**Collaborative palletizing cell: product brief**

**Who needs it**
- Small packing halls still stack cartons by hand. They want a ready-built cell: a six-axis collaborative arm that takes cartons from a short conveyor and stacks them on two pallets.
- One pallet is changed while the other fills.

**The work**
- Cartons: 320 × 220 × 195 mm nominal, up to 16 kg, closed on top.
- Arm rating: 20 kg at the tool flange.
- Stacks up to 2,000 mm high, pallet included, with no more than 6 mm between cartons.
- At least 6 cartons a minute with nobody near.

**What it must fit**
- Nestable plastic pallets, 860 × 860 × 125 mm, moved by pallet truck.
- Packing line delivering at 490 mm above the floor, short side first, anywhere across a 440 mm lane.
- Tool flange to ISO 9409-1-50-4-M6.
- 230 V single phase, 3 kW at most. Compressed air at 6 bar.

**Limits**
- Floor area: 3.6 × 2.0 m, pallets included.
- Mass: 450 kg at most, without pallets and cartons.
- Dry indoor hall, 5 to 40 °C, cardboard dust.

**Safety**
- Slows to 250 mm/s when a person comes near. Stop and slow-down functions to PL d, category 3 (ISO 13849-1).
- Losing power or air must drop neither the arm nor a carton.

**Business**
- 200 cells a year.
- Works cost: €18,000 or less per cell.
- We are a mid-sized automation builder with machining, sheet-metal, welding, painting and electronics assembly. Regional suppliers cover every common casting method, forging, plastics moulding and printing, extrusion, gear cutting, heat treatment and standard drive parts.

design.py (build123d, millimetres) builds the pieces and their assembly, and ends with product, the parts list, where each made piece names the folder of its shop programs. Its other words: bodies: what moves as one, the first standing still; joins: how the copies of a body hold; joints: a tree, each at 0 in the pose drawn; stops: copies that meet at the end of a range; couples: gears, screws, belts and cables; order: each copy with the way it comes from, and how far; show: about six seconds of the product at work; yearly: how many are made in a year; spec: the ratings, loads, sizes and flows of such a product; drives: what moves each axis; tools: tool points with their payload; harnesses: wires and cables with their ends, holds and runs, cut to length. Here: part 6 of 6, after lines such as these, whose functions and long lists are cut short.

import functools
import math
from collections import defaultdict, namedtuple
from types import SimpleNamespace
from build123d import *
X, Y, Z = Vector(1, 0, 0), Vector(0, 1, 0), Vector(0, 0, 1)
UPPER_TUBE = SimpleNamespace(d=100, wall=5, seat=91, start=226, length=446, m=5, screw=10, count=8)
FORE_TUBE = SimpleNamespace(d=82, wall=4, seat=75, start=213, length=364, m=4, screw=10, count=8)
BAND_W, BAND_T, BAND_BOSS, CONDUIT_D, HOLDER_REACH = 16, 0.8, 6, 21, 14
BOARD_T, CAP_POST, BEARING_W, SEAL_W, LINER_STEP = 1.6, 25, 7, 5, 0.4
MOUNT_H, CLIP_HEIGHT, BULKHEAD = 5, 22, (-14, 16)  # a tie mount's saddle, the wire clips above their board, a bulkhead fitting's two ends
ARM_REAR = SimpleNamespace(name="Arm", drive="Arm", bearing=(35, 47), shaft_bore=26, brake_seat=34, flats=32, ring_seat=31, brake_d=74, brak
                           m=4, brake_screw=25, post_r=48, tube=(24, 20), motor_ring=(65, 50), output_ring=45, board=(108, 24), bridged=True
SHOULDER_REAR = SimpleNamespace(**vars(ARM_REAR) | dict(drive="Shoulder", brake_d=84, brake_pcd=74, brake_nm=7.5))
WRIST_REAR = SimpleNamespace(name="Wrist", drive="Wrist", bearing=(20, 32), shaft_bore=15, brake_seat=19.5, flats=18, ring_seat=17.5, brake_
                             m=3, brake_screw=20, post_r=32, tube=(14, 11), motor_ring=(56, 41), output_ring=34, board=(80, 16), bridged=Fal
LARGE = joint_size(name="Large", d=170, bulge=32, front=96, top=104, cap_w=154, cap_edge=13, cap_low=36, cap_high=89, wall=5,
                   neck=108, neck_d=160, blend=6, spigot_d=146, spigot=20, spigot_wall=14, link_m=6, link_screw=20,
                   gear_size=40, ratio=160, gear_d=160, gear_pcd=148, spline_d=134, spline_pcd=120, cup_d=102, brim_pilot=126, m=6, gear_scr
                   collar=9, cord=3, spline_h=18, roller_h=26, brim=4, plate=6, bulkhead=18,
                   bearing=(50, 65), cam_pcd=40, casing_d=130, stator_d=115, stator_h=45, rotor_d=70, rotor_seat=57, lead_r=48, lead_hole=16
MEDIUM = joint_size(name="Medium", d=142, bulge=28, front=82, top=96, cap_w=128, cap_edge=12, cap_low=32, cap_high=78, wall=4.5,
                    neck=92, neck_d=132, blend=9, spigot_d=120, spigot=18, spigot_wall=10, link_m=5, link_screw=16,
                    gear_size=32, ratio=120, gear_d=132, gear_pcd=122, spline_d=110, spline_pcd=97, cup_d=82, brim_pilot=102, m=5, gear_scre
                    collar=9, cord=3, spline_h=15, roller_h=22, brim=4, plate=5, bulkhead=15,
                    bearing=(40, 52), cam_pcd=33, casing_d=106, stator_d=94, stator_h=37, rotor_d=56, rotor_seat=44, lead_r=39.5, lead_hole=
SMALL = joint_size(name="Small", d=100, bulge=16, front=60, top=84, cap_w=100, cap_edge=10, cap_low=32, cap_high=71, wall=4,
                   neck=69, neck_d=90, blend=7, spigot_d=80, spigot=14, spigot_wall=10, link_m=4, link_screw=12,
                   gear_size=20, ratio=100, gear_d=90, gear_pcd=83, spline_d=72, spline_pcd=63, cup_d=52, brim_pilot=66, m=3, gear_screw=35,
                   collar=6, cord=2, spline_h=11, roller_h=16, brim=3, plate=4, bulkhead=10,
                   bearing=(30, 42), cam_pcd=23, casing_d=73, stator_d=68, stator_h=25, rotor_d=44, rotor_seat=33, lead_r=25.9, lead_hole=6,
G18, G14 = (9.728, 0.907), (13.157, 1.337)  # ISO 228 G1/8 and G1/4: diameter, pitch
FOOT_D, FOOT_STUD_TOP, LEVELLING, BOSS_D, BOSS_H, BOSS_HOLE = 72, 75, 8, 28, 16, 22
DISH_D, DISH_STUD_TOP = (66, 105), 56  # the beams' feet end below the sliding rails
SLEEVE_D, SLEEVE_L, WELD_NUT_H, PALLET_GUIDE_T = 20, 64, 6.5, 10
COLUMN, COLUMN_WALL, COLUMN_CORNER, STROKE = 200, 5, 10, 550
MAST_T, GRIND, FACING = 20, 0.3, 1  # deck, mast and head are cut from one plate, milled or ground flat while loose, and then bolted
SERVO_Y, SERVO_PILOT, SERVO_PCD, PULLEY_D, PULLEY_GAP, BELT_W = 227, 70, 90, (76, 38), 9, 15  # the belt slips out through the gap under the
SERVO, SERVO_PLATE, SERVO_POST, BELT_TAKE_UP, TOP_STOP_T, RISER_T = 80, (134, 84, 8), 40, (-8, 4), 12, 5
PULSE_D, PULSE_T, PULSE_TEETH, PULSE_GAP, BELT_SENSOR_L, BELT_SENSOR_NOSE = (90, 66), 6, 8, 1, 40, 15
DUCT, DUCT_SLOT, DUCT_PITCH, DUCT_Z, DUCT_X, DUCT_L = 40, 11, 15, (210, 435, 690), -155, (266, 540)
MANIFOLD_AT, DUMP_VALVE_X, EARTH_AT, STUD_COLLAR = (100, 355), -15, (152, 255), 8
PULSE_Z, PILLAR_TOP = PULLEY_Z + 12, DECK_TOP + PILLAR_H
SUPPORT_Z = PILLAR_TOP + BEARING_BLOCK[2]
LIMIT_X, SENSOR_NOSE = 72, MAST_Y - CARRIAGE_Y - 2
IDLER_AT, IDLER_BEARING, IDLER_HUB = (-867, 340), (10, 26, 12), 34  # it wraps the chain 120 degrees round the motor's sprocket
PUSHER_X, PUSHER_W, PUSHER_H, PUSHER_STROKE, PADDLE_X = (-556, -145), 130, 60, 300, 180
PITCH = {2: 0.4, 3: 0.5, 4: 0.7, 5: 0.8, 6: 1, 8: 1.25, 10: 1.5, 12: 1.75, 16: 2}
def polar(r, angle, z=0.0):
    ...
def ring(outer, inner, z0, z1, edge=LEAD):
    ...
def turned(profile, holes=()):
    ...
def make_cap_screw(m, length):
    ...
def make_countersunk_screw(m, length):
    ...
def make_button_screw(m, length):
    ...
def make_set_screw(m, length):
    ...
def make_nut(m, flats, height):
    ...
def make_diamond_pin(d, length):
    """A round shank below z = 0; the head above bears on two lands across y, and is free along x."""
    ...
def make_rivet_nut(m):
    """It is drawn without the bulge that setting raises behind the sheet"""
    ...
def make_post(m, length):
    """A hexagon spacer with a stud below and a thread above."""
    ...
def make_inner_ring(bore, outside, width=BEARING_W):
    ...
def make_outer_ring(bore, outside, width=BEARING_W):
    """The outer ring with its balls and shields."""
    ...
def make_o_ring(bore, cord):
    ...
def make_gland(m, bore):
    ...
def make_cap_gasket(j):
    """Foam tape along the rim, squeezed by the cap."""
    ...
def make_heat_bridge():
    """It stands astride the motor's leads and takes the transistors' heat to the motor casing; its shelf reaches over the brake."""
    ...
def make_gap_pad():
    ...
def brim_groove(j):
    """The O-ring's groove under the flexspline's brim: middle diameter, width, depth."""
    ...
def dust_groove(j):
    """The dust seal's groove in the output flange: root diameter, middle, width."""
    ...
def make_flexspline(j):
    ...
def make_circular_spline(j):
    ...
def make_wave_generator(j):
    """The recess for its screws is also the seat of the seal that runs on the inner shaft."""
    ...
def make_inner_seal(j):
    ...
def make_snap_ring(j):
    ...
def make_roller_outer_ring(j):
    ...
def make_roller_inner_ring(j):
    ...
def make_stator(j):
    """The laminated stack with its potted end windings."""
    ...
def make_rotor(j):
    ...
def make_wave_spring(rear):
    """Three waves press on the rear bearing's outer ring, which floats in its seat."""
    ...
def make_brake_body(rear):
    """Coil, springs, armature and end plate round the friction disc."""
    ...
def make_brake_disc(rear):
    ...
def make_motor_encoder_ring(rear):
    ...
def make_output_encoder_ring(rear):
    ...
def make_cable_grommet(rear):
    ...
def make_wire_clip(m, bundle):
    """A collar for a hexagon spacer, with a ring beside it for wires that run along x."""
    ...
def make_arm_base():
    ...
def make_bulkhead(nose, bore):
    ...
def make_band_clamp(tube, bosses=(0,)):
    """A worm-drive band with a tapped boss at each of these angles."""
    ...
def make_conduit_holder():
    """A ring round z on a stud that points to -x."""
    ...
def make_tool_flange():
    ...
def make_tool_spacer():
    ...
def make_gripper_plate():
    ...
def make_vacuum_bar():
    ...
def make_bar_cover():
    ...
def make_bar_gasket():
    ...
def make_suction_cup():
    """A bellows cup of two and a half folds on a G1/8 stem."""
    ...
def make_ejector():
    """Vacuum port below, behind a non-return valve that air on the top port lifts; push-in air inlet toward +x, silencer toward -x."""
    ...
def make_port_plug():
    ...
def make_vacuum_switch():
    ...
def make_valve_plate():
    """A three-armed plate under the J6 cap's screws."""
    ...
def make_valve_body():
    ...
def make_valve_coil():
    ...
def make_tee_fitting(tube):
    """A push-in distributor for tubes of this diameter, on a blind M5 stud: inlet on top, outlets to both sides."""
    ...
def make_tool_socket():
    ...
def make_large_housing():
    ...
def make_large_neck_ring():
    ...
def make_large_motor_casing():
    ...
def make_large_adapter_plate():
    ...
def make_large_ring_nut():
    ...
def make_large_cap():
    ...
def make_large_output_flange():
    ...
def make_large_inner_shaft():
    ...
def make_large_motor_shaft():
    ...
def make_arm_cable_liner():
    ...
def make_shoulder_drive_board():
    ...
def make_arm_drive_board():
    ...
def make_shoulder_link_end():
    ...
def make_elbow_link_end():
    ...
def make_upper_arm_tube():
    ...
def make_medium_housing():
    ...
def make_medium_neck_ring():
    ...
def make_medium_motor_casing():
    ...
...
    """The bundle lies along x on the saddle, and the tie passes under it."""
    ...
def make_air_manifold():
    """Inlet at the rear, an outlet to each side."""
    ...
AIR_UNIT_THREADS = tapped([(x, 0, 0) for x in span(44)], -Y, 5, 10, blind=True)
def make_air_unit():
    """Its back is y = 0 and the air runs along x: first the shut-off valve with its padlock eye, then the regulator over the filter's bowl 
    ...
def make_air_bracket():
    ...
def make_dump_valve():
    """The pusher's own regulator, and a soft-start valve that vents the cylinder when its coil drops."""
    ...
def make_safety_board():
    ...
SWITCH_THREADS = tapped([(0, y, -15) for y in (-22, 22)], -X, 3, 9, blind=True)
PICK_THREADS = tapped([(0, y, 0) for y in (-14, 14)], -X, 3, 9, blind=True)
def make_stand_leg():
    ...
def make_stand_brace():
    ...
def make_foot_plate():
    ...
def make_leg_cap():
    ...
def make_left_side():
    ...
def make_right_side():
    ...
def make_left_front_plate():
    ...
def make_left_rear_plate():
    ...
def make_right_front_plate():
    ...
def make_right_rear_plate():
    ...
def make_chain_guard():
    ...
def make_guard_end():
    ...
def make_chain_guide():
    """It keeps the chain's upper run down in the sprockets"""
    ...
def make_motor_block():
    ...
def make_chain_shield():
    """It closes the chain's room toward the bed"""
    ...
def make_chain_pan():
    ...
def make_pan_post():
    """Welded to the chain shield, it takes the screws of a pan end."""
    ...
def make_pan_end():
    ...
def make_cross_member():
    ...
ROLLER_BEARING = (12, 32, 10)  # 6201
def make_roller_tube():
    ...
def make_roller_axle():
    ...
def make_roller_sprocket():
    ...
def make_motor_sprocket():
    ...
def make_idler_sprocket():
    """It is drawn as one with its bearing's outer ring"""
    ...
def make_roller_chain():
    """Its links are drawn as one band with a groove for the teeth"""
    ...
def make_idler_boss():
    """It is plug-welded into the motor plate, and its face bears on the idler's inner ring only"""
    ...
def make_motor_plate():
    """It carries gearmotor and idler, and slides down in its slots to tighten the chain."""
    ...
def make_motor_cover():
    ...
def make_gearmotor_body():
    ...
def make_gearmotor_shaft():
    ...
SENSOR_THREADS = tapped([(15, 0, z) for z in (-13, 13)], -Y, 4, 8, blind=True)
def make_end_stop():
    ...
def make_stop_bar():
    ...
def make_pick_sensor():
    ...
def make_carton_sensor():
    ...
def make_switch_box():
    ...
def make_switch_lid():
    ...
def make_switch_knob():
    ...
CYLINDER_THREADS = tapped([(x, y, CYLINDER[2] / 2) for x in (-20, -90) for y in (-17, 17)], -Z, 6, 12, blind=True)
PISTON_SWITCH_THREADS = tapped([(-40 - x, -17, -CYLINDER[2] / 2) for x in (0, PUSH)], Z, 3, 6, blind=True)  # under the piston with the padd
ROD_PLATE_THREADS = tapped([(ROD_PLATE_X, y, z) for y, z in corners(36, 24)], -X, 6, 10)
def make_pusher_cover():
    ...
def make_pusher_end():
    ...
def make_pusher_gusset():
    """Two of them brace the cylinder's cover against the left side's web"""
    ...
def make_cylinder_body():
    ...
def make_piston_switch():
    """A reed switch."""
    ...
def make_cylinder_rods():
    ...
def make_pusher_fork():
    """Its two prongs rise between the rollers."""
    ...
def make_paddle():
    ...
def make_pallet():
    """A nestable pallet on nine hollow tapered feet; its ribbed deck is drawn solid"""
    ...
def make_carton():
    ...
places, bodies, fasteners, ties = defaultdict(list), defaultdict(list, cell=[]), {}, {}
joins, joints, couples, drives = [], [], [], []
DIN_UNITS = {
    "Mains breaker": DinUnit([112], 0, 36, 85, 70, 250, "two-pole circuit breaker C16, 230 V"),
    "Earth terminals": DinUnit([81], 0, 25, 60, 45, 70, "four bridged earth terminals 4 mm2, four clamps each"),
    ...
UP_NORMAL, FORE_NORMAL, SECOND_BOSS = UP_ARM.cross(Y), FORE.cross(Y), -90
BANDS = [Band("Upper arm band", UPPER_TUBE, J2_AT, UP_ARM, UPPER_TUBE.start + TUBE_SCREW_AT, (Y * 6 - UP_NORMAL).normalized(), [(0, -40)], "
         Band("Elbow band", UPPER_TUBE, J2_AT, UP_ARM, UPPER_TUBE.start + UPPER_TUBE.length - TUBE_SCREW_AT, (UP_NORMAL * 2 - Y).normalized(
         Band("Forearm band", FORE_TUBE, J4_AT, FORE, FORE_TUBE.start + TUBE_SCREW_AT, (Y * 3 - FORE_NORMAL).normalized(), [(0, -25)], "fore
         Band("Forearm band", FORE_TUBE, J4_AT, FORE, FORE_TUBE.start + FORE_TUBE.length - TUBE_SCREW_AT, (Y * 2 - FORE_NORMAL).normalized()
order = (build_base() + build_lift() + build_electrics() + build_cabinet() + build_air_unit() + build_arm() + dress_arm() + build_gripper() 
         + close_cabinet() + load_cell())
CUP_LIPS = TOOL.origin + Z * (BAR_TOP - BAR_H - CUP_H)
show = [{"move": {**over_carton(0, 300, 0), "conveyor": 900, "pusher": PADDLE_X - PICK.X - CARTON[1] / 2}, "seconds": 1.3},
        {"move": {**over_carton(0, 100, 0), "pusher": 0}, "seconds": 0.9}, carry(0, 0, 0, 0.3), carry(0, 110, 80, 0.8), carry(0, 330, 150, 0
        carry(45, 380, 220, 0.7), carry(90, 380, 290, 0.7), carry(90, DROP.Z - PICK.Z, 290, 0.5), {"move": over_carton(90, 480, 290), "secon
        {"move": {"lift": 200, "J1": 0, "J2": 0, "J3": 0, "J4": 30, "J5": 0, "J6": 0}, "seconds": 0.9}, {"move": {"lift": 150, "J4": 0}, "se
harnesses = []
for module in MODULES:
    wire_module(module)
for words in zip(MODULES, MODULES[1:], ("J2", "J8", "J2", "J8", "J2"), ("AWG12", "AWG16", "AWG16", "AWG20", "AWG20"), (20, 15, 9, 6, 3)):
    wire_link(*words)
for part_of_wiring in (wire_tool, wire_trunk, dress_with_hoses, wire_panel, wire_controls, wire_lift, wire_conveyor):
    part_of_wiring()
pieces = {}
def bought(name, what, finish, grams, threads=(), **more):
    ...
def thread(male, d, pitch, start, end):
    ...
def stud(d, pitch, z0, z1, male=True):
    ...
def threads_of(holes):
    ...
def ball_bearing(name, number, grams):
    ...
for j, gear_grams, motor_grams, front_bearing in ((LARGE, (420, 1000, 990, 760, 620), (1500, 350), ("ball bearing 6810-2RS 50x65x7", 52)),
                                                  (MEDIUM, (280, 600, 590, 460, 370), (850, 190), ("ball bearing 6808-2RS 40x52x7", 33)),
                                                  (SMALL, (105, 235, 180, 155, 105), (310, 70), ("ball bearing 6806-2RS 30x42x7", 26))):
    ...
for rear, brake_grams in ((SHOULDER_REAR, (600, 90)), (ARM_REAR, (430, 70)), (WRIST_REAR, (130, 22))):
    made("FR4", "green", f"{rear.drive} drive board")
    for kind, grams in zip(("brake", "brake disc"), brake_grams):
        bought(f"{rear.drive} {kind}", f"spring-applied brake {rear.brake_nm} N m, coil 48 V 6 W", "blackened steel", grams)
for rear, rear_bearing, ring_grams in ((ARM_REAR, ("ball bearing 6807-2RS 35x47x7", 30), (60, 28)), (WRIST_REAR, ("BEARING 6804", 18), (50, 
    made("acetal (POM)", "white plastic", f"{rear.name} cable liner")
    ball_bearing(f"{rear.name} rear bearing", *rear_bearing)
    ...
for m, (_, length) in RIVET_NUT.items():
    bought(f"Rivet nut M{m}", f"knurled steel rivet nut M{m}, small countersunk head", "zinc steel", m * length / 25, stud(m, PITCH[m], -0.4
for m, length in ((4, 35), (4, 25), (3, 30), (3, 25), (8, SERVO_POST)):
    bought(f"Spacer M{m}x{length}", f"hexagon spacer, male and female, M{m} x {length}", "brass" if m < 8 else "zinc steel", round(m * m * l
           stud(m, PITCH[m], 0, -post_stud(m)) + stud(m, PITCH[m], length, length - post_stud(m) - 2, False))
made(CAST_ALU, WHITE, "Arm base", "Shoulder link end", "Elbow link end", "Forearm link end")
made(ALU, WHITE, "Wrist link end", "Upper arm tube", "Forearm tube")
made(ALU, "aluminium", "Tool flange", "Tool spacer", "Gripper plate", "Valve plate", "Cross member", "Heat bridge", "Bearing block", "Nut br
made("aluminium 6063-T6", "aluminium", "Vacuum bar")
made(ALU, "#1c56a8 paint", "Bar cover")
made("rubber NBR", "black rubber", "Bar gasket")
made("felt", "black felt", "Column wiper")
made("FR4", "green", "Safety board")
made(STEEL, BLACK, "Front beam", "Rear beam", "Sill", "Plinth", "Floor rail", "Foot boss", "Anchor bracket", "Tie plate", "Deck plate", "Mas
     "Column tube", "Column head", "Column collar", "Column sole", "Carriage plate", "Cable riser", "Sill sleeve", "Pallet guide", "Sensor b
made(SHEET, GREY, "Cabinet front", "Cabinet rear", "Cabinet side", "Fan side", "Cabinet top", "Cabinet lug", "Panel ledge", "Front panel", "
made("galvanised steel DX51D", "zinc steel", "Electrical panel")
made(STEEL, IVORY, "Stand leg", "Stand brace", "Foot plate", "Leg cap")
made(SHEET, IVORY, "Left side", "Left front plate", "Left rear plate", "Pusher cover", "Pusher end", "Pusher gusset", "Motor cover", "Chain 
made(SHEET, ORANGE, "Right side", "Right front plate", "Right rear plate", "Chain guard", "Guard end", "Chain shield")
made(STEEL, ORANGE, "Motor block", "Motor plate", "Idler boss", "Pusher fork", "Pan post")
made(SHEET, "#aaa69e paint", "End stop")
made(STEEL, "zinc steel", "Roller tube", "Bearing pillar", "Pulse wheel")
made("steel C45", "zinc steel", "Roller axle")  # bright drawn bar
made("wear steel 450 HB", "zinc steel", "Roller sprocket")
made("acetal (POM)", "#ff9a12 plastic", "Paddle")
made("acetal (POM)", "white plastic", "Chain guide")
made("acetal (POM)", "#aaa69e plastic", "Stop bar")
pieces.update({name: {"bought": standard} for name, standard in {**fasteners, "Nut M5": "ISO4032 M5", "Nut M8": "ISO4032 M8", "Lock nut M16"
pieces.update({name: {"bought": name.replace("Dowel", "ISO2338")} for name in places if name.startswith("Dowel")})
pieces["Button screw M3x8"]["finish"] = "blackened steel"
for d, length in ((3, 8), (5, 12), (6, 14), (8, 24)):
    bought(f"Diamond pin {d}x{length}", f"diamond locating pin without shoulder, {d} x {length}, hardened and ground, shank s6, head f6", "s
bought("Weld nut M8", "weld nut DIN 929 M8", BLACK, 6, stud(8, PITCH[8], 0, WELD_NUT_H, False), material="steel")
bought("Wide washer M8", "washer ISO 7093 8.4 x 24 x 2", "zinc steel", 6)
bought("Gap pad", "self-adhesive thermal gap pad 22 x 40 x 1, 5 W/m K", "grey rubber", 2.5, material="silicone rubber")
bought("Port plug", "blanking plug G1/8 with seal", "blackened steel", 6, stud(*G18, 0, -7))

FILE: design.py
for band in BANDS:
    boss = band.tube.d / 2 + BAND_T
    bought(band.name, f"stainless band clamp {band.tube.d} mm with {len(band.holders)} x M5 boss", "chrome", 0.45 * band.tube.d,
           [thread(False, 5, 0.8, polar(boss + BAND_BOSS, angle), polar(boss, angle)) for angle, _ in band.holders], flexible=True)
bought("Conduit holder", "conduit clip NW17 with M5 stud", "black plastic", 12, [thread(True, 5, 0.8, X * -HOLDER_REACH, X * -(HOLDER_REACH + BAND_BOSS - 1))])
bought("Tool socket", "M8 panel socket, 3 pins", "chrome", 8, stud(8, 1, 0, -12))
bought("Suction cup", "bellows suction cup 36 mm with sealed G1/8 stem", "#1565d0 plastic", 18, stud(*G18, 0, 7))
bought("Ejector", "vacuum ejector G1/4 with non-return valve and release port, nozzle 1.5 mm, 6 bar", "light grey plastic", 55, stud(*G14, 0, -7))
bought("Vacuum switch", "vacuum switch G1/8, PNP, normally closed, 12 to 24 V", "chrome", 25, stud(*G18, 0, -7))
bought("Gripper valve", "5/2 solenoid valve, 24 V 4 W, with push-in fittings", "aluminium", 110)
bought("Valve coil", "5/2 solenoid valve, 24 V 4 W, with push-in fittings", "black plastic", 140)
bought("Levelling foot", "levelling foot M16, 72 mm", "#303236 plastic", 260, stud(16, 2, 33, FOOT_STUD_TOP))
for name, d in zip(("Dish foot", "Wide dish foot"), DISH_D):
    bought(name, f"steel levelling foot M16, {d} mm, with rubber pad", "chrome", 4 * d, stud(16, 2, 27, DISH_STUD_TOP))
bought("Rail plug", "ribbed tube plug 50 x 50", "black plastic", 15, material="HDPE")
bought("Guide rail", "profile rail size 30, 800 long", "steel", 3600)
bought("Guide block", "ball runner block size 30", "steel", 880, threads_of(GUIDE_BLOCK_THREADS))
bought("Ball screw", "ball screw 25 x 10 with flange nut", "steel", 2750, stud(20, 1, PILLAR_TOP, SUPPORT_Z - 24))
bought("Ball nut", "ball screw 25 x 10 with flange nut", "steel", 550)
bought("Screw support", "fixed bearing unit FK20", "blackened steel", 950)
bought("Support inner rings", "fixed bearing unit FK20", "steel", 250)
bought("Screw locknut", "precision locknut M20 x 1", "blackened steel", 40, stud(20, 1, 0, 10, False))
bought("Screw pulley", "toothed pulley HTD 5M, 48 teeth, with keyway and set screws", "aluminium", 280)
bought("Motor pulley", "toothed pulley HTD 5M, 24 teeth, with keyway and set screws", "aluminium", 65)
bought("Lift belt", "toothed belt HTD 635-5M-15 with steel cords", "black rubber", 38, material="rubber")
bought("Lift servo", "servo motor 230 V 750 W with brake and absolute encoder", "black paint", 3400)
bought("Lift servo shaft", "servo motor 230 V 750 W with brake and absolute encoder", "steel", 200)
bought("Rubber buffer", "rubber buffer 20 x 20 with M6 stud", "black rubber", 14, stud(6, 1, 0, -7))
bought("Sole buffer", "rubber buffer 50 x 50 with M10 stud", "black rubber", 170, stud(10, PITCH[10], 0, -16))
bought("Screw brake", "spring-applied brake 5 N m with keyed hub, coil 24 V 11 W", "blackened steel", 650)
bought("Screw brake disc", pieces["Screw brake"]["bought"], "steel", 110)
bought("Limit sensor", "inductive sensor M12, range 4 mm, 24 V", "chrome", 30, stud(12, 1, 0, SENSOR_NOSE + MAST_T + 6))
bought("Belt sensor", "short inductive sensor M12, range 4 mm, 1 kHz, 24 V", "chrome", 20, stud(12, 1, 0, BELT_SENSOR_L))
bought("Pallet sensor", "photoelectric sensor 24 V, range 50 mm", "black plastic", 20)
bought("Column grommet", "cable grommet 25 mm", "black rubber", 4, material="rubber")
for name, insert in (("Cable gland", "8.5 mm"), ("Small cable gland", "7 mm"), ("Sensor gland", "4.5 mm"), ("Motor gland", "8 mm"), ("Encoder gland", "6 mm")):
    bought(name, f"cable gland M20 x 1.5, {insert} insert", "black plastic", 12, stud(20, 1.5, 0, -7))
bought("Gland nut", "gland locknut M20 x 1.5", "black plastic", 3, stud(20, 1.5, 0, 4, False))
bought("Panel nut", "panel nut M22 x 1", "black plastic", 3, stud(22, 1, 0, 5, False))
bought("Buzzer", "panel buzzer 24 V 0.5 W in a metal body", "chrome", 70, stud(22, 1, 0, -25))
bought("Signal lamp", "LED signal lamp 24 V 1 W", "black plastic", 25, stud(22, 1, 0, -25))
bought("Lamp dome", "LED signal lamp 24 V 1 W", "white plastic", 15)
bought("Stop button", "emergency stop button, two NC contacts, 22 mm", "red plastic", 70, stud(22, 1, 0, -32))
bought("Main switch", "two-pole main switch 230 V 20 A, 22 mm", "black plastic", 120, stud(22, 1, 0, -32))
bought("Reset button", "push button, two NO contacts, 22 mm", "blue plastic", 45, stud(22, 1, 0, -32))
bought("Network socket", "RJ45 feed-through with dust cap, 22 mm", "black plastic", 25, stud(22, 1, 0, -32))
bought("Guard socket", "M12 panel socket, 8 pins, 22 mm body", "chrome", 45, stud(22, 1, 0, -32) + stud(12, 1, 4, 14))
bought("Bridging plug", "M12 plug, 8 pins, with two bridges", "yellow plastic", 15, stud(12, 1, 5, 14, False))
bought("Cabinet fan", "fan 92 x 92 x 25, 24 V 5 W, with M4 inserts", "black plastic", 110, threads_of(FAN_THREADS))
bought("Fan filter", "filter guard for a 92 mm fan, with mat and clip-on cover", "black plastic", 45)
bought("Earth stud", "earth weld stud M5 x 10 with collar", "copper", 6.5, stud(5, 0.8, STUD_COLLAR, STUD_COLLAR + 10), material="steel")
bought("Lock washer", "toothed lock washer DIN 6798 A 5.3", "zinc steel", 0.3)
bought("Long DIN rail", "top-hat rail 35 x 7.5, 264 long", "zinc steel", 92)
bought("Short DIN rail", "top-hat rail 35 x 7.5, 154 long", "zinc steel", 54)
for name, unit in DIN_UNITS.items():
    bought(name, unit.bought, "light grey plastic", unit.grams)
ball_bearing("Roller bearing", "BEARING 6201", 37)
bought("Gearmotor", "three-phase gear motor 230 V 200 W, 10:1", "grey paint", 4300)
bought("Gearmotor shaft", "three-phase gear motor 230 V 200 W, 10:1", "steel", 110)
bought("Motor sprocket", "sprocket 08B, 13 teeth, with keyway and set screws", "steel", 150)
bought("Idler sprocket", "idler sprocket 08B, 13 teeth, on a sealed ball bearing, bore 10", "steel", 95)
bought("Idler inner ring", pieces["Idler sprocket"]["bought"], "steel", 9)
bought("Roller chain", "roller chain 08B-1", "blackened steel", 1170)
bought("Pusher cylinder", "guided air cylinder 25 x 300, 3.5 bar, with magnetic piston and 5/2 valve 24 V", "aluminium", 3300, threads_of(CYLINDER_THREADS + PISTON_SWITCH_THREADS))
bought("Cylinder rods", "guided air cylinder 25 x 300, 3.5 bar, with magnetic piston and 5/2 valve 24 V", "chrome", 1800, threads_of(ROD_PLATE_THREADS))
bought("Carton sensor", "photoelectric sensor 24 V", "#17506e plastic", 60, threads_of(SENSOR_THREADS))
bought("Pick sensor", "optical distance sensor 24 V, range 500 mm, with two switching outputs", "black plastic", 25, threads_of(PICK_THREADS))
bought("Piston switch", "reed switch for air cylinders, 24 V", "black plastic", 5)
for name, finish, grams in (("Switch box", "black plastic", 80), ("Switch lid", "#ffc010 plastic", 50), ("Switch knob", "#6a1418 plastic", 30)):
    bought(name, "emergency stop button, two NC contacts, in a box with M3 inserts", finish, grams, threads_of(SWITCH_THREADS) * (name == "Switch box"))
for name in (name for name in places if name.startswith("Wire clip")):
    bought(name, f"snap-on wire clip for an {name[10:12]} spacer, bore {name[13:]}", "white plastic", 0.4)
for name, length in (("Level duct", DUCT_L[0]), ("Upright duct", DUCT_L[1])):
    bought(name, f"slotted wiring duct 40 x 40 with clip-on lid, {length} long", "grey plastic", 0.14 * length)
    bought(name + " lid", pieces[name]["bought"], "grey plastic", 0.1 * length)
bought("Tie mount", "self-adhesive cable tie mount 19 x 19", "black plastic", 1)
bought("Hose mount", "self-adhesive cable tie mount 19 x 19, white", "white plastic", 1)
bought("Air unit", "lockable venting shut-off valve, self-draining air filter and regulator, 6 bar, with push-in fittings 8 mm and a 6 mm drain", "aluminium", 450, threads_of(AIR_UNIT_THREADS))
bought("Air manifold", "air distributor block with three push-in fittings 8 mm", "aluminium", 220)
bought("Dump valve", "regulator 3.5 bar with soft-start and exhaust valve 24 V 2.5 W, with push-in fittings 8 mm", "aluminium", 380)
bought("Air bulkhead", "push-in bulkhead union 8 mm, M20", "chrome", 45, stud(20, 1.5, 0, BULKHEAD[0]))
bought("Valve bulkhead", "M8 bulkhead socket, 3 pins, M20 body", "chrome", 40, stud(20, 1.5, 0, BULKHEAD[0]))
bought("Tee fitting", "push-in distributor 6 mm on an M5 stud", "chrome", 25, stud(5, 0.8, 0, -5))
bought("Release tee", "push-in distributor 4 mm on an M5 stud", "chrome", 16, stud(5, 0.8, 0, -5))
bought("Pallet", "nestable plastic pallet 860 x 860", "#1a5fd0 plastic", 5500, prop=True)
bought("Carton", "empty sample carton 318 x 218 x 195", "#d2a679 paint", 300, prop=True)


def copies(name, shape):
    return [where * shape for where in places[name]]


if __name__ == "__main__":
    assembly = Compound(children=[
        *copies("Front beam", make_front_beam()),  # Front beam
        *copies("Rear beam", make_rear_beam()),  # Rear beam
        *copies("Sill", make_sill()),  # Sill
        *copies("Plinth", make_plinth()),  # Plinth
        *copies("Sill sleeve", make_sill_sleeve()),  # Sill sleeve
        *copies("Weld nut M8", make_nut(8, 14, WELD_NUT_H)),  # Weld nut M8
        *copies("Pallet guide", make_pallet_guide()),  # Pallet guide
        *copies("Pallet sensor", make_pallet_sensor()),  # Pallet sensor
        *copies("Foot boss", make_foot_boss()),  # Foot boss
        *copies("Rivet nut M8", make_rivet_nut(8)),  # Rivet nut M8
        *copies("Floor rail", make_floor_rail()),  # Floor rail
        *copies("Rail plug", make_rail_plug()),  # Rail plug
        *copies("Cap screw M8x20", make_cap_screw(8, 20)),  # Cap screw M8x20
        *copies("Levelling foot", make_levelling_foot()),  # Levelling foot
        *copies("Dish foot", make_dish_foot(DISH_D[0])),  # Dish foot
        *copies("Wide dish foot", make_dish_foot(DISH_D[1])),  # Wide dish foot
        *copies("Lock nut M16", make_nut(16, 24, 8)),  # Lock nut M16
        *copies("Anchor bracket", make_anchor_bracket()),  # Anchor bracket
        *copies("Deck plate", make_deck_plate()),  # Deck plate
        *copies("Mast plate", make_mast_plate()),  # Mast plate
        *copies("Mast rib", make_mast_rib()),  # Mast rib
        *copies("Guide rail", make_guide_rail()),  # Guide rail
        *copies("Cap screw M8x30", make_cap_screw(8, 30)),  # Cap screw M8x30
        *copies("Guide block", make_guide_block()),  # Guide block
        *copies("Screw support", make_screw_support()),  # Screw support
        *copies("Support inner rings", make_support_inner_rings()),  # Support inner rings
        *copies("Cap screw M6x35", make_cap_screw(6, 35)),  # Cap screw M6x35
        *copies("Rubber buffer", make_rubber_buffer()),  # Rubber buffer
        *copies("Column tube", make_column_tube()),  # Column tube
        *copies("Column head", make_column_head()),  # Column head

        *copies("Column sole", make_column_sole()),  # Column sole
        *copies("Carriage plate", make_carriage_plate()),  # Carriage plate
        *copies("Ball screw", make_ball_screw()),  # Ball screw
        *copies("Ball nut", make_ball_nut()),  # Ball nut
        *copies("Column grommet", make_column_grommet()),  # Column grommet
        *copies("Cap screw M6x25", make_cap_screw(6, 25)),  # Cap screw M6x25
        *copies("Conduit holder", make_conduit_holder()),  # Conduit holder
        *copies("Tie mount", make_tie_mount()),  # Tie mount
        *copies("Servo plate", make_servo_plate()),  # Servo plate
        *copies("Lift servo", make_servo_body()),  # Lift servo
        *copies("Lift servo shaft", make_servo_shaft()),  # Lift servo shaft
        *copies("Cap screw M6x16", make_cap_screw(6, 16)),  # Cap screw M6x16
        *copies("Screw locknut", make_screw_locknut()),  # Screw locknut
        *copies("Screw pulley", make_pulley(PULLEY_D[0], 15)),  # Screw pulley
        *copies("Motor pulley", make_pulley(PULLEY_D[1], 19)),  # Motor pulley
        *copies("Lift belt", make_lift_belt()),  # Lift belt
        *copies("Bearing block", make_bearing_block()),  # Bearing block
        *copies("Bearing pillar", make_bearing_pillar()),  # Bearing pillar
        *copies("Nut bracket", make_nut_bracket()),  # Nut bracket
        *copies("Column collar", make_column_collar()),  # Column collar
        *copies("Pulse wheel", make_pulse_wheel()),  # Pulse wheel
        *copies("Sensor bracket", make_sensor_bracket()),  # Sensor bracket
        *copies("Spacer M8x40", make_post(8, SERVO_POST)),  # Spacer M8x40
        *copies("Countersunk screw M10x30", make_countersunk_screw(10, 30)),  # Countersunk screw M10x30
        *copies("Cap screw M8x25", make_cap_screw(8, 25)),  # Cap screw M8x25
        *copies("Cap screw M8x35", make_cap_screw(8, 35)),  # Cap screw M8x35
        *copies("Cap screw M10x100", make_cap_screw(10, 100)),  # Cap screw M10x100
        *copies("Cap screw M16x80", make_cap_screw(16, 80)),  # Cap screw M16x80
        *copies("Screw brake", make_screw_brake()),  # Screw brake
        *copies("Screw brake disc", make_screw_brake_disc()),  # Screw brake disc
        *copies("Belt sensor", make_barrel_sensor(BELT_SENSOR_L, BELT_SENSOR_NOSE)),  # Belt sensor
        *copies("Sole buffer", make_sole_buffer()),  # Sole buffer
        *copies("Wide washer M8", turned(ring(24, 8.4, 0, 2, 0))),  # Wide washer M8
        *copies("Top stop", make_top_stop()),  # Top stop
        *copies("Countersunk screw M8x25", make_countersunk_screw(8, 25)),  # Countersunk screw M8x25
        *copies("Cable riser", make_cable_riser()),  # Cable riser
        *copies("Earth stud", make_earth_stud()),  # Earth stud
        *copies("Lock washer", turned(ring(10, 5.3, 0, 1, 0))),  # Lock washer
        *copies("Nut M5", make_nut(5, 8, 4.7)),  # Nut M5
        *copies("Air unit", make_air_unit()),  # Air unit
        *copies("Air bracket", make_air_bracket()),  # Air bracket
        *copies("Air manifold", make_air_manifold()),  # Air manifold
        *copies("Dump valve", make_dump_valve()),  # Dump valve
        *copies("Cap screw M10x45", make_cap_screw(10, 45)),  # Cap screw M10x45
        *copies("Cap screw M5x10", make_cap_screw(5, 10)),  # Cap screw M5x10
        *copies("Limit sensor", make_barrel_sensor(SENSOR_NOSE + MAST_T + 6, SENSOR_NOSE)),  # Limit sensor
        *copies("Electrical panel", make_electrical_panel()),  # Electrical panel
        *copies("Rivet nut M4", make_rivet_nut(4)),  # Rivet nut M4
        *copies("Long DIN rail", make_din_rail(DIN_RAILS[0][2])),  # Long DIN rail
        *copies("Short DIN rail", make_din_rail(DIN_RAILS[2][2])),  # Short DIN rail
        *copies("Button screw M4x12", make_button_screw(4, 12)),  # Button screw M4x12
        *copies("Mains breaker", make_din_unit(*DIN_UNITS["Mains breaker"][2:5])),  # Mains breaker
        *copies("Mains terminals", make_din_unit(*DIN_UNITS["Mains terminals"][2:5])),  # Mains terminals
        *copies("Earth terminals", make_din_unit(*DIN_UNITS["Earth terminals"][2:5])),  # Earth terminals
        *copies("Drive terminals", make_din_unit(*DIN_UNITS["Drive terminals"][2:5])),  # Drive terminals
        *copies("Supply terminals", make_din_unit(*DIN_UNITS["Supply terminals"][2:5])),  # Supply terminals
        *copies("Contactor", make_din_unit(*DIN_UNITS["Contactor"][2:5])),  # Contactor
        *copies("Conveyor inverter", make_din_unit(*DIN_UNITS["Conveyor inverter"][2:5])),  # Conveyor inverter
        *copies("Arm supply", make_din_unit(*DIN_UNITS["Arm supply"][2:5])),  # Arm supply
        *copies("Lift drive", make_din_unit(*DIN_UNITS["Lift drive"][2:5])),  # Lift drive
        *copies("Speed monitor", make_din_unit(*DIN_UNITS["Speed monitor"][2:5])),  # Speed monitor
        *copies("Control supply", make_din_unit(*DIN_UNITS["Control supply"][2:5])),  # Control supply
        *copies("Controller", make_din_unit(*DIN_UNITS["Controller"][2:5])),  # Controller
        *copies("Spacer M3x25", make_post(3, 25)),  # Spacer M3x25
        *copies("Safety board", make_safety_board()),  # Safety board
        *copies("Button screw M3x8", make_button_screw(3, 8)),  # Button screw M3x8
        *copies("Level duct", make_duct(DUCT_L[0])),  # Level duct
        *copies("Upright duct", make_duct(DUCT_L[1])),  # Upright duct
        *copies("Button screw M6x12", make_button_screw(6, 12)),  # Button screw M6x12
        *copies("Level duct lid", make_duct_lid(DUCT_L[0])),  # Level duct lid
        *copies("Upright duct lid", make_duct_lid(DUCT_L[1])),  # Upright duct lid
        *copies("Panel ledge", make_panel_ledge()),  # Panel ledge
        *copies("Cabinet front", make_cabinet_front()),  # Cabinet front
        *copies("Cabinet rear", make_cabinet_rear()),  # Cabinet rear
        *copies("Fan side", make_fan_side()),  # Fan side
        *copies("Cabinet side", make_cabinet_side()),  # Cabinet side
        *copies("Cabinet top", make_cabinet_top()),  # Cabinet top
        *copies("Cabinet lug", make_cabinet_lug()),  # Cabinet lug
        *copies("Column wiper", make_column_wiper()),  # Column wiper
        *copies("Rivet nut M5", make_rivet_nut(5)),  # Rivet nut M5
        *copies("Buzzer", make_buzzer()),  # Buzzer
        *copies("Signal lamp", make_signal_lamp()),  # Signal lamp
        *copies("Lamp dome", make_lamp_dome()),  # Lamp dome
        *copies("Panel nut", make_nut(22, 27, 5)),  # Panel nut
        *copies("Cable gland", make_gland(20, 8.5)),  # Cable gland
        *copies("Small cable gland", make_gland(20, 7)),  # Small cable gland
        *copies("Sensor gland", make_gland(20, 4.5)),  # Sensor gland
        *copies("Motor gland", make_gland(20, 8)),  # Motor gland
        *copies("Encoder gland", make_gland(20, 6)),  # Encoder gland
        *copies("Gland nut", make_nut(20, 24, 4)),  # Gland nut
        *copies("Tool flange", make_tool_flange()),  # Tool flange
        *copies("Dowel 8x24", turned(ring(8, 0, 0, 24))),  # Dowel 8x24
        *copies("Diamond pin 8x24", make_diamond_pin(8, 24)),  # Diamond pin 8x24
        *copies("Arm base", make_arm_base()),  # Arm base
        *copies("Valve bulkhead", make_bulkhead(10, 0)),  # Valve bulkhead
        *copies("Air bulkhead", make_bulkhead(15, 5)),  # Air bulkhead
        *copies("Large housing", make_large_housing()),  # Large housing
        *copies("Large neck ring", make_large_neck_ring()),  # Large neck ring
        *copies("Large motor casing", make_large_motor_casing()),  # Large motor casing
        *copies("Large adapter plate", make_large_adapter_plate()),  # Large adapter plate
        *copies("Large ring nut", make_large_ring_nut()),  # Large ring nut
        *copies("Large snap ring", make_snap_ring(LARGE)),  # Large snap ring
        *copies("Large inner seal", make_inner_seal(LARGE)),  # Large inner seal
        *copies("Large stator", make_stator(LARGE)),  # Large stator
        *copies("Large flexspline", make_flexspline(LARGE)),  # Large flexspline
        *copies("Large roller outer ring", make_roller_outer_ring(LARGE)),  # Large roller outer ring
        *copies("Large cap gasket", make_cap_gasket(LARGE)),  # Large cap gasket
        *copies("Large cap", make_large_cap()),  # Large cap
        *copies("Large circular spline", make_circular_spline(LARGE)),  # Large circular spline
        *copies("Large roller inner ring", make_roller_inner_ring(LARGE)),  # Large roller inner ring
        *copies("Large output flange", make_large_output_flange()),  # Large output flange
        *copies("Large inner shaft", make_large_inner_shaft()),  # Large inner shaft
        *copies("Large motor shaft", make_large_motor_shaft()),  # Large motor shaft
        *copies("Large rotor", make_rotor(LARGE)),  # Large rotor
        *copies("Large wave generator", make_wave_generator(LARGE)),  # Large wave generator
        *copies("Large shaft seal", turned(ring(LARGE.bearing[1] - 1.9, LARGE.bearing[0], 0, SEAL_W))),  # Large shaft seal
        *copies("Large brim seal", make_o_ring(brim_groove(LARGE)[0] - 1.5, 1.5)),  # Large brim seal
        *copies("Large dust seal", make_o_ring(dust_groove(LARGE)[0] - 0.15 * LARGE.cord, LARGE.cord)),  # Large dust seal
        *copies("Shoulder brake", make_brake_body(SHOULDER_REAR)),  # Shoulder brake
        *copies("Shoulder brake disc", make_brake_disc(SHOULDER_REAR)),  # Shoulder brake disc
        *copies("Shoulder drive board", make_shoulder_drive_board()),  # Shoulder drive board
        *copies("Heat bridge", make_heat_bridge()),  # Heat bridge
        *copies("Gap pad", make_gap_pad()),  # Gap pad
        *copies("Arm wave spring", make_wave_spring(ARM_REAR)),  # Arm wave spring
        *copies("Set screw M2x4", make_set_screw(2, 4)),  # Set screw M2x4
        *copies("Diamond pin 6x14", make_diamond_pin(6, 14)),  # Diamond pin 6x14
        *copies("Cap screw M6x55", make_cap_screw(6, 55)),  # Cap screw M6x55
        *copies("Countersunk screw M6x20", make_countersunk_screw(6, 20)),  # Countersunk screw M6x20
        *copies("Wire clip M4 9 mm", make_wire_clip(4, 9)),  # Wire clip M4 9 mm
        *copies("Arm brake", make_brake_body(ARM_REAR)),  # Arm brake
        *copies("Arm brake disc", make_brake_disc(ARM_REAR)),  # Arm brake disc
        *copies("Arm motor encoder ring", make_motor_encoder_ring(ARM_REAR)),  # Arm motor encoder ring
        *copies("Arm output encoder ring", make_output_encoder_ring(ARM_REAR)),  # Arm output encoder ring
        *copies("Arm cable liner", make_arm_cable_liner()),  # Arm cable liner
        *copies("Arm cable grommet", make_cable_grommet(ARM_REAR)),  # Arm cable grommet
        *copies("Arm drive board", make_arm_drive_board()),  # Arm drive board
        *copies("Large front bearing outer ring", make_outer_ring(*LARGE.bearing)),  # Large front bearing outer ring
        *copies("Large front bearing inner ring", make_inner_ring(*LARGE.bearing)),  # Large front bearing inner ring
        *copies("Arm rear bearing outer ring", make_outer_ring(*ARM_REAR.bearing)),  # Arm rear bearing outer ring
        *copies("Arm rear bearing inner ring", make_inner_ring(*ARM_REAR.bearing)),  # Arm rear bearing inner ring
        *copies("Spacer M4x35", make_post(4, 35)),  # Spacer M4x35
        *copies("Spacer M4x25", make_post(4, 25)),  # Spacer M4x25
        *copies("Wire clip M4 6 mm", make_wire_clip(4, 6)),  # Wire clip M4 6 mm
        *copies("Cap screw M4x25", make_cap_screw(4, 25)),  # Cap screw M4x25
        *copies("Cap screw M6x50", make_cap_screw(6, 50)),  # Cap screw M6x50
        *copies("Cap screw M3x10", make_cap_screw(3, 10)),  # Cap screw M3x10
        *copies("Cap screw M6x40", make_cap_screw(6, 40)),  # Cap screw M6x40
        *copies("Countersunk screw M6x16", make_countersunk_screw(6, 16)),  # Countersunk screw M6x16
        *copies("Shoulder link end", make_shoulder_link_end()),  # Shoulder link end
        *copies("Elbow link end", make_elbow_link_end()),  # Elbow link end
        *copies("Upper arm tube", make_upper_arm_tube()),  # Upper arm tube
        *copies("Countersunk screw M5x10", make_countersunk_screw(5, 10)),  # Countersunk screw M5x10
        *copies("Medium housing", make_medium_housing()),  # Medium housing
        *copies("Medium neck ring", make_medium_neck_ring()),  # Medium neck ring
        *copies("Medium motor casing", make_medium_motor_casing()),  # Medium motor casing
        *copies("Medium adapter plate", make_medium_adapter_plate()),  # Medium adapter plate
        *copies("Medium ring nut", make_medium_ring_nut()),  # Medium ring nut
        *copies("Medium snap ring", make_snap_ring(MEDIUM)),  # Medium snap ring
        *copies("Medium inner seal", make_inner_seal(MEDIUM)),  # Medium inner seal
        *copies("Medium stator", make_stator(MEDIUM)),  # Medium stator
        *copies("Medium flexspline", make_flexspline(MEDIUM)),  # Medium flexspline
        *copies("Medium roller outer ring", make_roller_outer_ring(MEDIUM)),  # Medium roller outer ring
        *copies("Medium cap gasket", make_cap_gasket(MEDIUM)),  # Medium cap gasket
        *copies("Medium cap", make_medium_cap()),  # Medium cap
        *copies("Medium circular spline", make_circular_spline(MEDIUM)),  # Medium circular spline
        *copies("Medium roller inner ring", make_roller_inner_ring(MEDIUM)),  # Medium roller inner ring
        *copies("Medium output flange", make_medium_output_flange()),  # Medium output flange
        *copies("Medium inner shaft", make_medium_inner_shaft()),  # Medium inner shaft
        *copies("Medium motor shaft", make_medium_motor_shaft()),  # Medium motor shaft
        *copies("Medium rotor", make_rotor(MEDIUM)),  # Medium rotor
        *copies("Medium wave generator", make_wave_generator(MEDIUM)),  # Medium wave generator
        *copies("Medium shaft seal", turned(ring(MEDIUM.bearing[1] - 1.9, MEDIUM.bearing[0], 0, SEAL_W))),  # Medium shaft seal
        *copies("Medium brim seal", make_o_ring(brim_groove(MEDIUM)[0] - 1.5, 1.5)),  # Medium brim seal
        *copies("Medium dust seal", make_o_ring(dust_groove(MEDIUM)[0] - 0.15 * MEDIUM.cord, MEDIUM.cord)),  # Medium dust seal
        *copies("Diamond pin 5x12", make_diamond_pin(5, 12)),  # Diamond pin 5x12
        *copies("Wire clip M4 5 mm", make_wire_clip(4, 5)),  # Wire clip M4 5 mm
        *copies("Medium front bearing outer ring", make_outer_ring(*MEDIUM.bearing)),  # Medium front bearing outer ring
        *copies("Medium front bearing inner ring", make_inner_ring(*MEDIUM.bearing)),  # Medium front bearing inner ring
        *copies("Cap screw M5x45", make_cap_screw(5, 45)),  # Cap screw M5x45
        *copies("Cap screw M5x35", make_cap_screw(5, 35)),  # Cap screw M5x35
        *copies("Countersunk screw M5x16", make_countersunk_screw(5, 16)),  # Countersunk screw M5x16
        *copies("Forearm link end", make_forearm_link_end()),  # Forearm link end
        *copies("Wrist link end", make_wrist_link_end()),  # Wrist link end
        *copies("Forearm tube", make_forearm_tube()),  # Forearm tube
        *copies("Countersunk screw M4x10", make_countersunk_screw(4, 10)),  # Countersunk screw M4x10
        *copies("Small housing", make_small_housing()),  # Small housing
        *copies("Small neck ring", make_small_neck_ring()),  # Small neck ring
        *copies("Small motor casing", make_small_motor_casing()),  # Small motor casing
        *copies("Small adapter plate", make_small_adapter_plate()),  # Small adapter plate
        *copies("Small ring nut", make_small_ring_nut()),  # Small ring nut
        *copies("Small snap ring", make_snap_ring(SMALL)),  # Small snap ring
        *copies("Small inner seal", make_inner_seal(SMALL)),  # Small inner seal
        *copies("Small stator", make_stator(SMALL)),  # Small stator
        *copies("Small flexspline", make_flexspline(SMALL)),  # Small flexspline
        *copies("Small roller outer ring", make_roller_outer_ring(SMALL)),  # Small roller outer ring
        *copies("Small cap gasket", make_cap_gasket(SMALL)),  # Small cap gasket
        *copies("Small cap", make_small_cap()),  # Small cap
        *copies("Small circular spline", make_circular_spline(SMALL)),  # Small circular spline
        *copies("Small roller inner ring", make_roller_inner_ring(SMALL)),  # Small roller inner ring
        *copies("Small output flange", make_small_output_flange()),  # Small output flange
        *copies("Small inner shaft", make_small_inner_shaft()),  # Small inner shaft
        *copies("Small motor shaft", make_small_motor_shaft()),  # Small motor shaft
        *copies("Small rotor", make_rotor(SMALL)),  # Small rotor
        *copies("Small wave generator", make_wave_generator(SMALL)),  # Small wave generator
        *copies("Small shaft seal", turned(ring(SMALL.bearing[1] - 1.9, SMALL.bearing[0], 0, SEAL_W))),  # Small shaft seal
        *copies("Small brim seal", make_o_ring(brim_groove(SMALL)[0] - 1.5, 1.5)),  # Small brim seal
        *copies("Small dust seal", make_o_ring(dust_groove(SMALL)[0] - 0.15 * SMALL.cord, SMALL.cord)),  # Small dust seal
        *copies("Wrist wave spring", make_wave_spring(WRIST_REAR)),  # Wrist wave spring
        *copies("Diamond pin 3x8", make_diamond_pin(3, 8)),  # Diamond pin 3x8
        *copies("Cap screw M3x35", make_cap_screw(3, 35)),  # Cap screw M3x35
        *copies("Wire clip M3 5 mm", make_wire_clip(3, 5)),  # Wire clip M3 5 mm
        *copies("Wrist brake", make_brake_body(WRIST_REAR)),  # Wrist brake
        *copies("Wrist brake disc", make_brake_disc(WRIST_REAR)),  # Wrist brake disc
        *copies("Wrist motor encoder ring", make_motor_encoder_ring(WRIST_REAR)),  # Wrist motor encoder ring
        *copies("Wrist output encoder ring", make_output_encoder_ring(WRIST_REAR)),  # Wrist output encoder ring
        *copies("Wrist cable liner", make_wrist_cable_liner()),  # Wrist cable liner
        *copies("Wrist cable grommet", make_cable_grommet(WRIST_REAR)),  # Wrist cable grommet
        *copies("Wrist drive board", make_wrist_drive_board()),  # Wrist drive board
        *copies("Small front bearing outer ring", make_outer_ring(*SMALL.bearing)),  # Small front bearing outer ring
        *copies("Small front bearing inner ring", make_inner_ring(*SMALL.bearing)),  # Small front bearing inner ring
        *copies("Wrist rear bearing outer ring", make_outer_ring(*WRIST_REAR.bearing)),  # Wrist rear bearing outer ring
        *copies("Wrist rear bearing inner ring", make_inner_ring(*WRIST_REAR.bearing)),  # Wrist rear bearing inner ring
        *copies("Spacer M3x30", make_post(3, 30)),  # Spacer M3x30
        *copies("Cap screw M3x20", make_cap_screw(3, 20)),  # Cap screw M3x20
        *copies("Cap screw M3x30", make_cap_screw(3, 30)),  # Cap screw M3x30
        *copies("Cap screw M3x25", make_cap_screw(3, 25)),  # Cap screw M3x25
        *copies("Countersunk screw M4x12", make_countersunk_screw(4, 12)),  # Countersunk screw M4x12
        *copies("Wire clip M3 2 mm", make_wire_clip(3, 2)),  # Wire clip M3 2 mm
        *copies("Tool socket", make_tool_socket()),  # Tool socket
        *copies("Cap screw M3x8", make_cap_screw(3, 8)),  # Cap screw M3x8
        *copies("Valve plate", make_valve_plate()),  # Valve plate
        *copies("Cap screw M3x18", make_cap_screw(3, 18)),  # Cap screw M3x18
        *copies("Gripper valve", make_valve_body()),  # Gripper valve
        *copies("Valve coil", make_valve_coil()),  # Valve coil
        *copies("Upper arm band", make_band_clamp(UPPER_TUBE)),  # Upper arm band
        *copies("Elbow band", make_band_clamp(UPPER_TUBE, (0, SECOND_BOSS))),  # Elbow band
        *copies("Hose mount", make_tie_mount()),  # Hose mount
        *copies("Forearm band", make_band_clamp(FORE_TUBE)),  # Forearm band
        *copies("Tool spacer", make_tool_spacer()),  # Tool spacer
        *copies("Dowel 6x12", turned(ring(6, 0, 0, 12))),  # Dowel 6x12
        *copies("Gripper plate", make_gripper_plate()),  # Gripper plate
        *copies("Vacuum bar", make_vacuum_bar()),  # Vacuum bar
        *copies("Bar gasket", make_bar_gasket()),  # Bar gasket
        *copies("Bar cover", make_bar_cover()),  # Bar cover
        *copies("Button screw M4x16", make_button_screw(4, 16)),  # Button screw M4x16
        *copies("Suction cup", make_suction_cup()),  # Suction cup
        *copies("Port plug", make_port_plug()),  # Port plug
        *copies("Cap screw M5x16", make_cap_screw(5, 16)),  # Cap screw M5x16
        *copies("Ejector", make_ejector()),  # Ejector
        *copies("Vacuum switch", make_vacuum_switch()),  # Vacuum switch
        *copies("Tee fitting", make_tee_fitting(6)),  # Tee fitting
        *copies("Release tee", make_tee_fitting(4)),  # Release tee
        *copies("Stand brace", make_stand_brace()),  # Stand brace
        *copies("Stand leg", make_stand_leg()),  # Stand leg
        *copies("Foot plate", make_foot_plate()),  # Foot plate
        *copies("Leg cap", make_leg_cap()),  # Leg cap
        *copies("Left side", make_left_side()),  # Left side
        *copies("Right side", make_right_side()),  # Right side
        *copies("Pusher cover", make_pusher_cover()),  # Pusher cover
        *copies("Left front plate", make_left_front_plate()),  # Left front plate
        *copies("Left rear plate", make_left_rear_plate()),  # Left rear plate

        *copies("Right front plate", make_right_front_plate()),  # Right front plate
        *copies("Right rear plate", make_right_rear_plate()),  # Right rear plate
        *copies("Motor block", make_motor_block()),  # Motor block
        *copies("Chain shield", make_chain_shield()),  # Chain shield
        *copies("Pan post", make_pan_post()),  # Pan post
        *copies("Pusher end", make_pusher_end()),  # Pusher end
        *copies("Pusher gusset", make_pusher_gusset()),  # Pusher gusset
        *copies("Gearmotor", make_gearmotor_body()),  # Gearmotor
        *copies("Gearmotor shaft", make_gearmotor_shaft()),  # Gearmotor shaft
        *copies("Motor sprocket", make_motor_sprocket()),  # Motor sprocket
        *copies("Cross member", make_cross_member()),  # Cross member
        *copies("Motor plate", make_motor_plate()),  # Motor plate
        *copies("Idler boss", make_idler_boss()),  # Idler boss
        *copies("Idler sprocket", make_idler_sprocket()),  # Idler sprocket
        *copies("Idler inner ring", make_inner_ring(*IDLER_BEARING)),  # Idler inner ring
        *copies("Cap screw M10x25", make_cap_screw(10, 25)),  # Cap screw M10x25
        *copies("Button screw M8x20", make_button_screw(8, 20)),  # Button screw M8x20
        *copies("Pusher cylinder", make_cylinder_body()),  # Pusher cylinder
        *copies("Cylinder rods", make_cylinder_rods()),  # Cylinder rods
        *copies("Pusher fork", make_pusher_fork()),  # Pusher fork
        *copies("Motor cover", make_motor_cover()),  # Motor cover
        *copies("Button screw M4x8", make_button_screw(4, 8)),  # Button screw M4x8
        *copies("Roller axle", make_roller_axle()),  # Roller axle
        *copies("Roller tube", make_roller_tube()),  # Roller tube
        *copies("Roller sprocket", make_roller_sprocket()),  # Roller sprocket
        *copies("Roller bearing outer ring", make_outer_ring(*ROLLER_BEARING)),  # Roller bearing outer ring
        *copies("Roller bearing inner ring", make_inner_ring(*ROLLER_BEARING)),  # Roller bearing inner ring
        *copies("Roller chain", make_roller_chain()),  # Roller chain
        *copies("Paddle", make_paddle()),  # Paddle
        *copies("Chain guard", make_chain_guard()),  # Chain guard
        *copies("Guard end", make_guard_end()),  # Guard end
        *copies("Chain pan", make_chain_pan()),  # Chain pan
        *copies("Pan end", make_pan_end()),  # Pan end
        *copies("Chain guide", make_chain_guide()),  # Chain guide
        *copies("End stop", make_end_stop()),  # End stop
        *copies("Carton sensor", make_carton_sensor()),  # Carton sensor
        *copies("Stop bar", make_stop_bar()),  # Stop bar
        *copies("Pick sensor", make_pick_sensor()),  # Pick sensor
        *copies("Piston switch", make_piston_switch()),  # Piston switch
        *copies("Switch box", make_switch_box()),  # Switch box
        *copies("Switch lid", make_switch_lid()),  # Switch lid
        *copies("Switch knob", make_switch_knob()),  # Switch knob
        *copies("Countersunk screw M3x10", make_countersunk_screw(3, 10)),  # Countersunk screw M3x10
        *copies("Tie plate", make_tie_plate()),  # Tie plate
        *copies("Cap screw M8x16", make_cap_screw(8, 16)),  # Cap screw M8x16
        *copies("Nut M8", make_nut(8, 13, 6.8)),  # Nut M8
        *copies("Front panel", make_front_panel()),  # Front panel
        *copies("Rear panel", make_rear_panel()),  # Rear panel
        *copies("Stop button", make_stop_button()),  # Stop button
        *copies("Main switch", make_main_switch()),  # Main switch
        *copies("Reset button", make_reset_button()),  # Reset button
        *copies("Network socket", make_network_socket()),  # Network socket
        *copies("Guard socket", make_guard_socket()),  # Guard socket
        *copies("Bridging plug", make_bridging_plug()),  # Bridging plug
        *copies("Cabinet fan", make_cabinet_fan()),  # Cabinet fan
        *copies("Fan filter", make_fan_filter()),  # Fan filter
        *copies("Button screw M5x12", make_button_screw(5, 12)),  # Button screw M5x12
        *copies("Pallet", make_pallet()),  # Pallet
        *copies("Carton", make_carton()),  # Carton
    ])

product = {
    "name": "Collaborative palletizing cell",
    "yearly": 200,
    "pieces": pieces,
    "bodies": dict(bodies),
    "joins": joins,
    "joints": joints,
    "couples": couples,
    "drives": drives,
    "stops": [{"joint": "lift", "at": 0, "between": ["Column sole-1", "Sole buffer-1"]}, {"joint": "lift", "at": STROKE, "between": ["Carriage plate-1", "Rubber buffer-1"]},
              *[{"joint": "pusher", "at": at, "between": ["Cylinder rods-1", "Pusher cylinder-1"]} for at in (0, PUSHER_STROKE)]],
    "tools": [{"on": "Gripper plate-1", "at": list(CUP_LIPS), "payload_kg": 16}],  # with the cups down and the wrist within 1400 of J1, which covers both pallets
    "harnesses": harnesses,
    "order": order,
    "show": show,
    "spec": {"grams": 380000, "volts": 230, "watts": 3000},
}
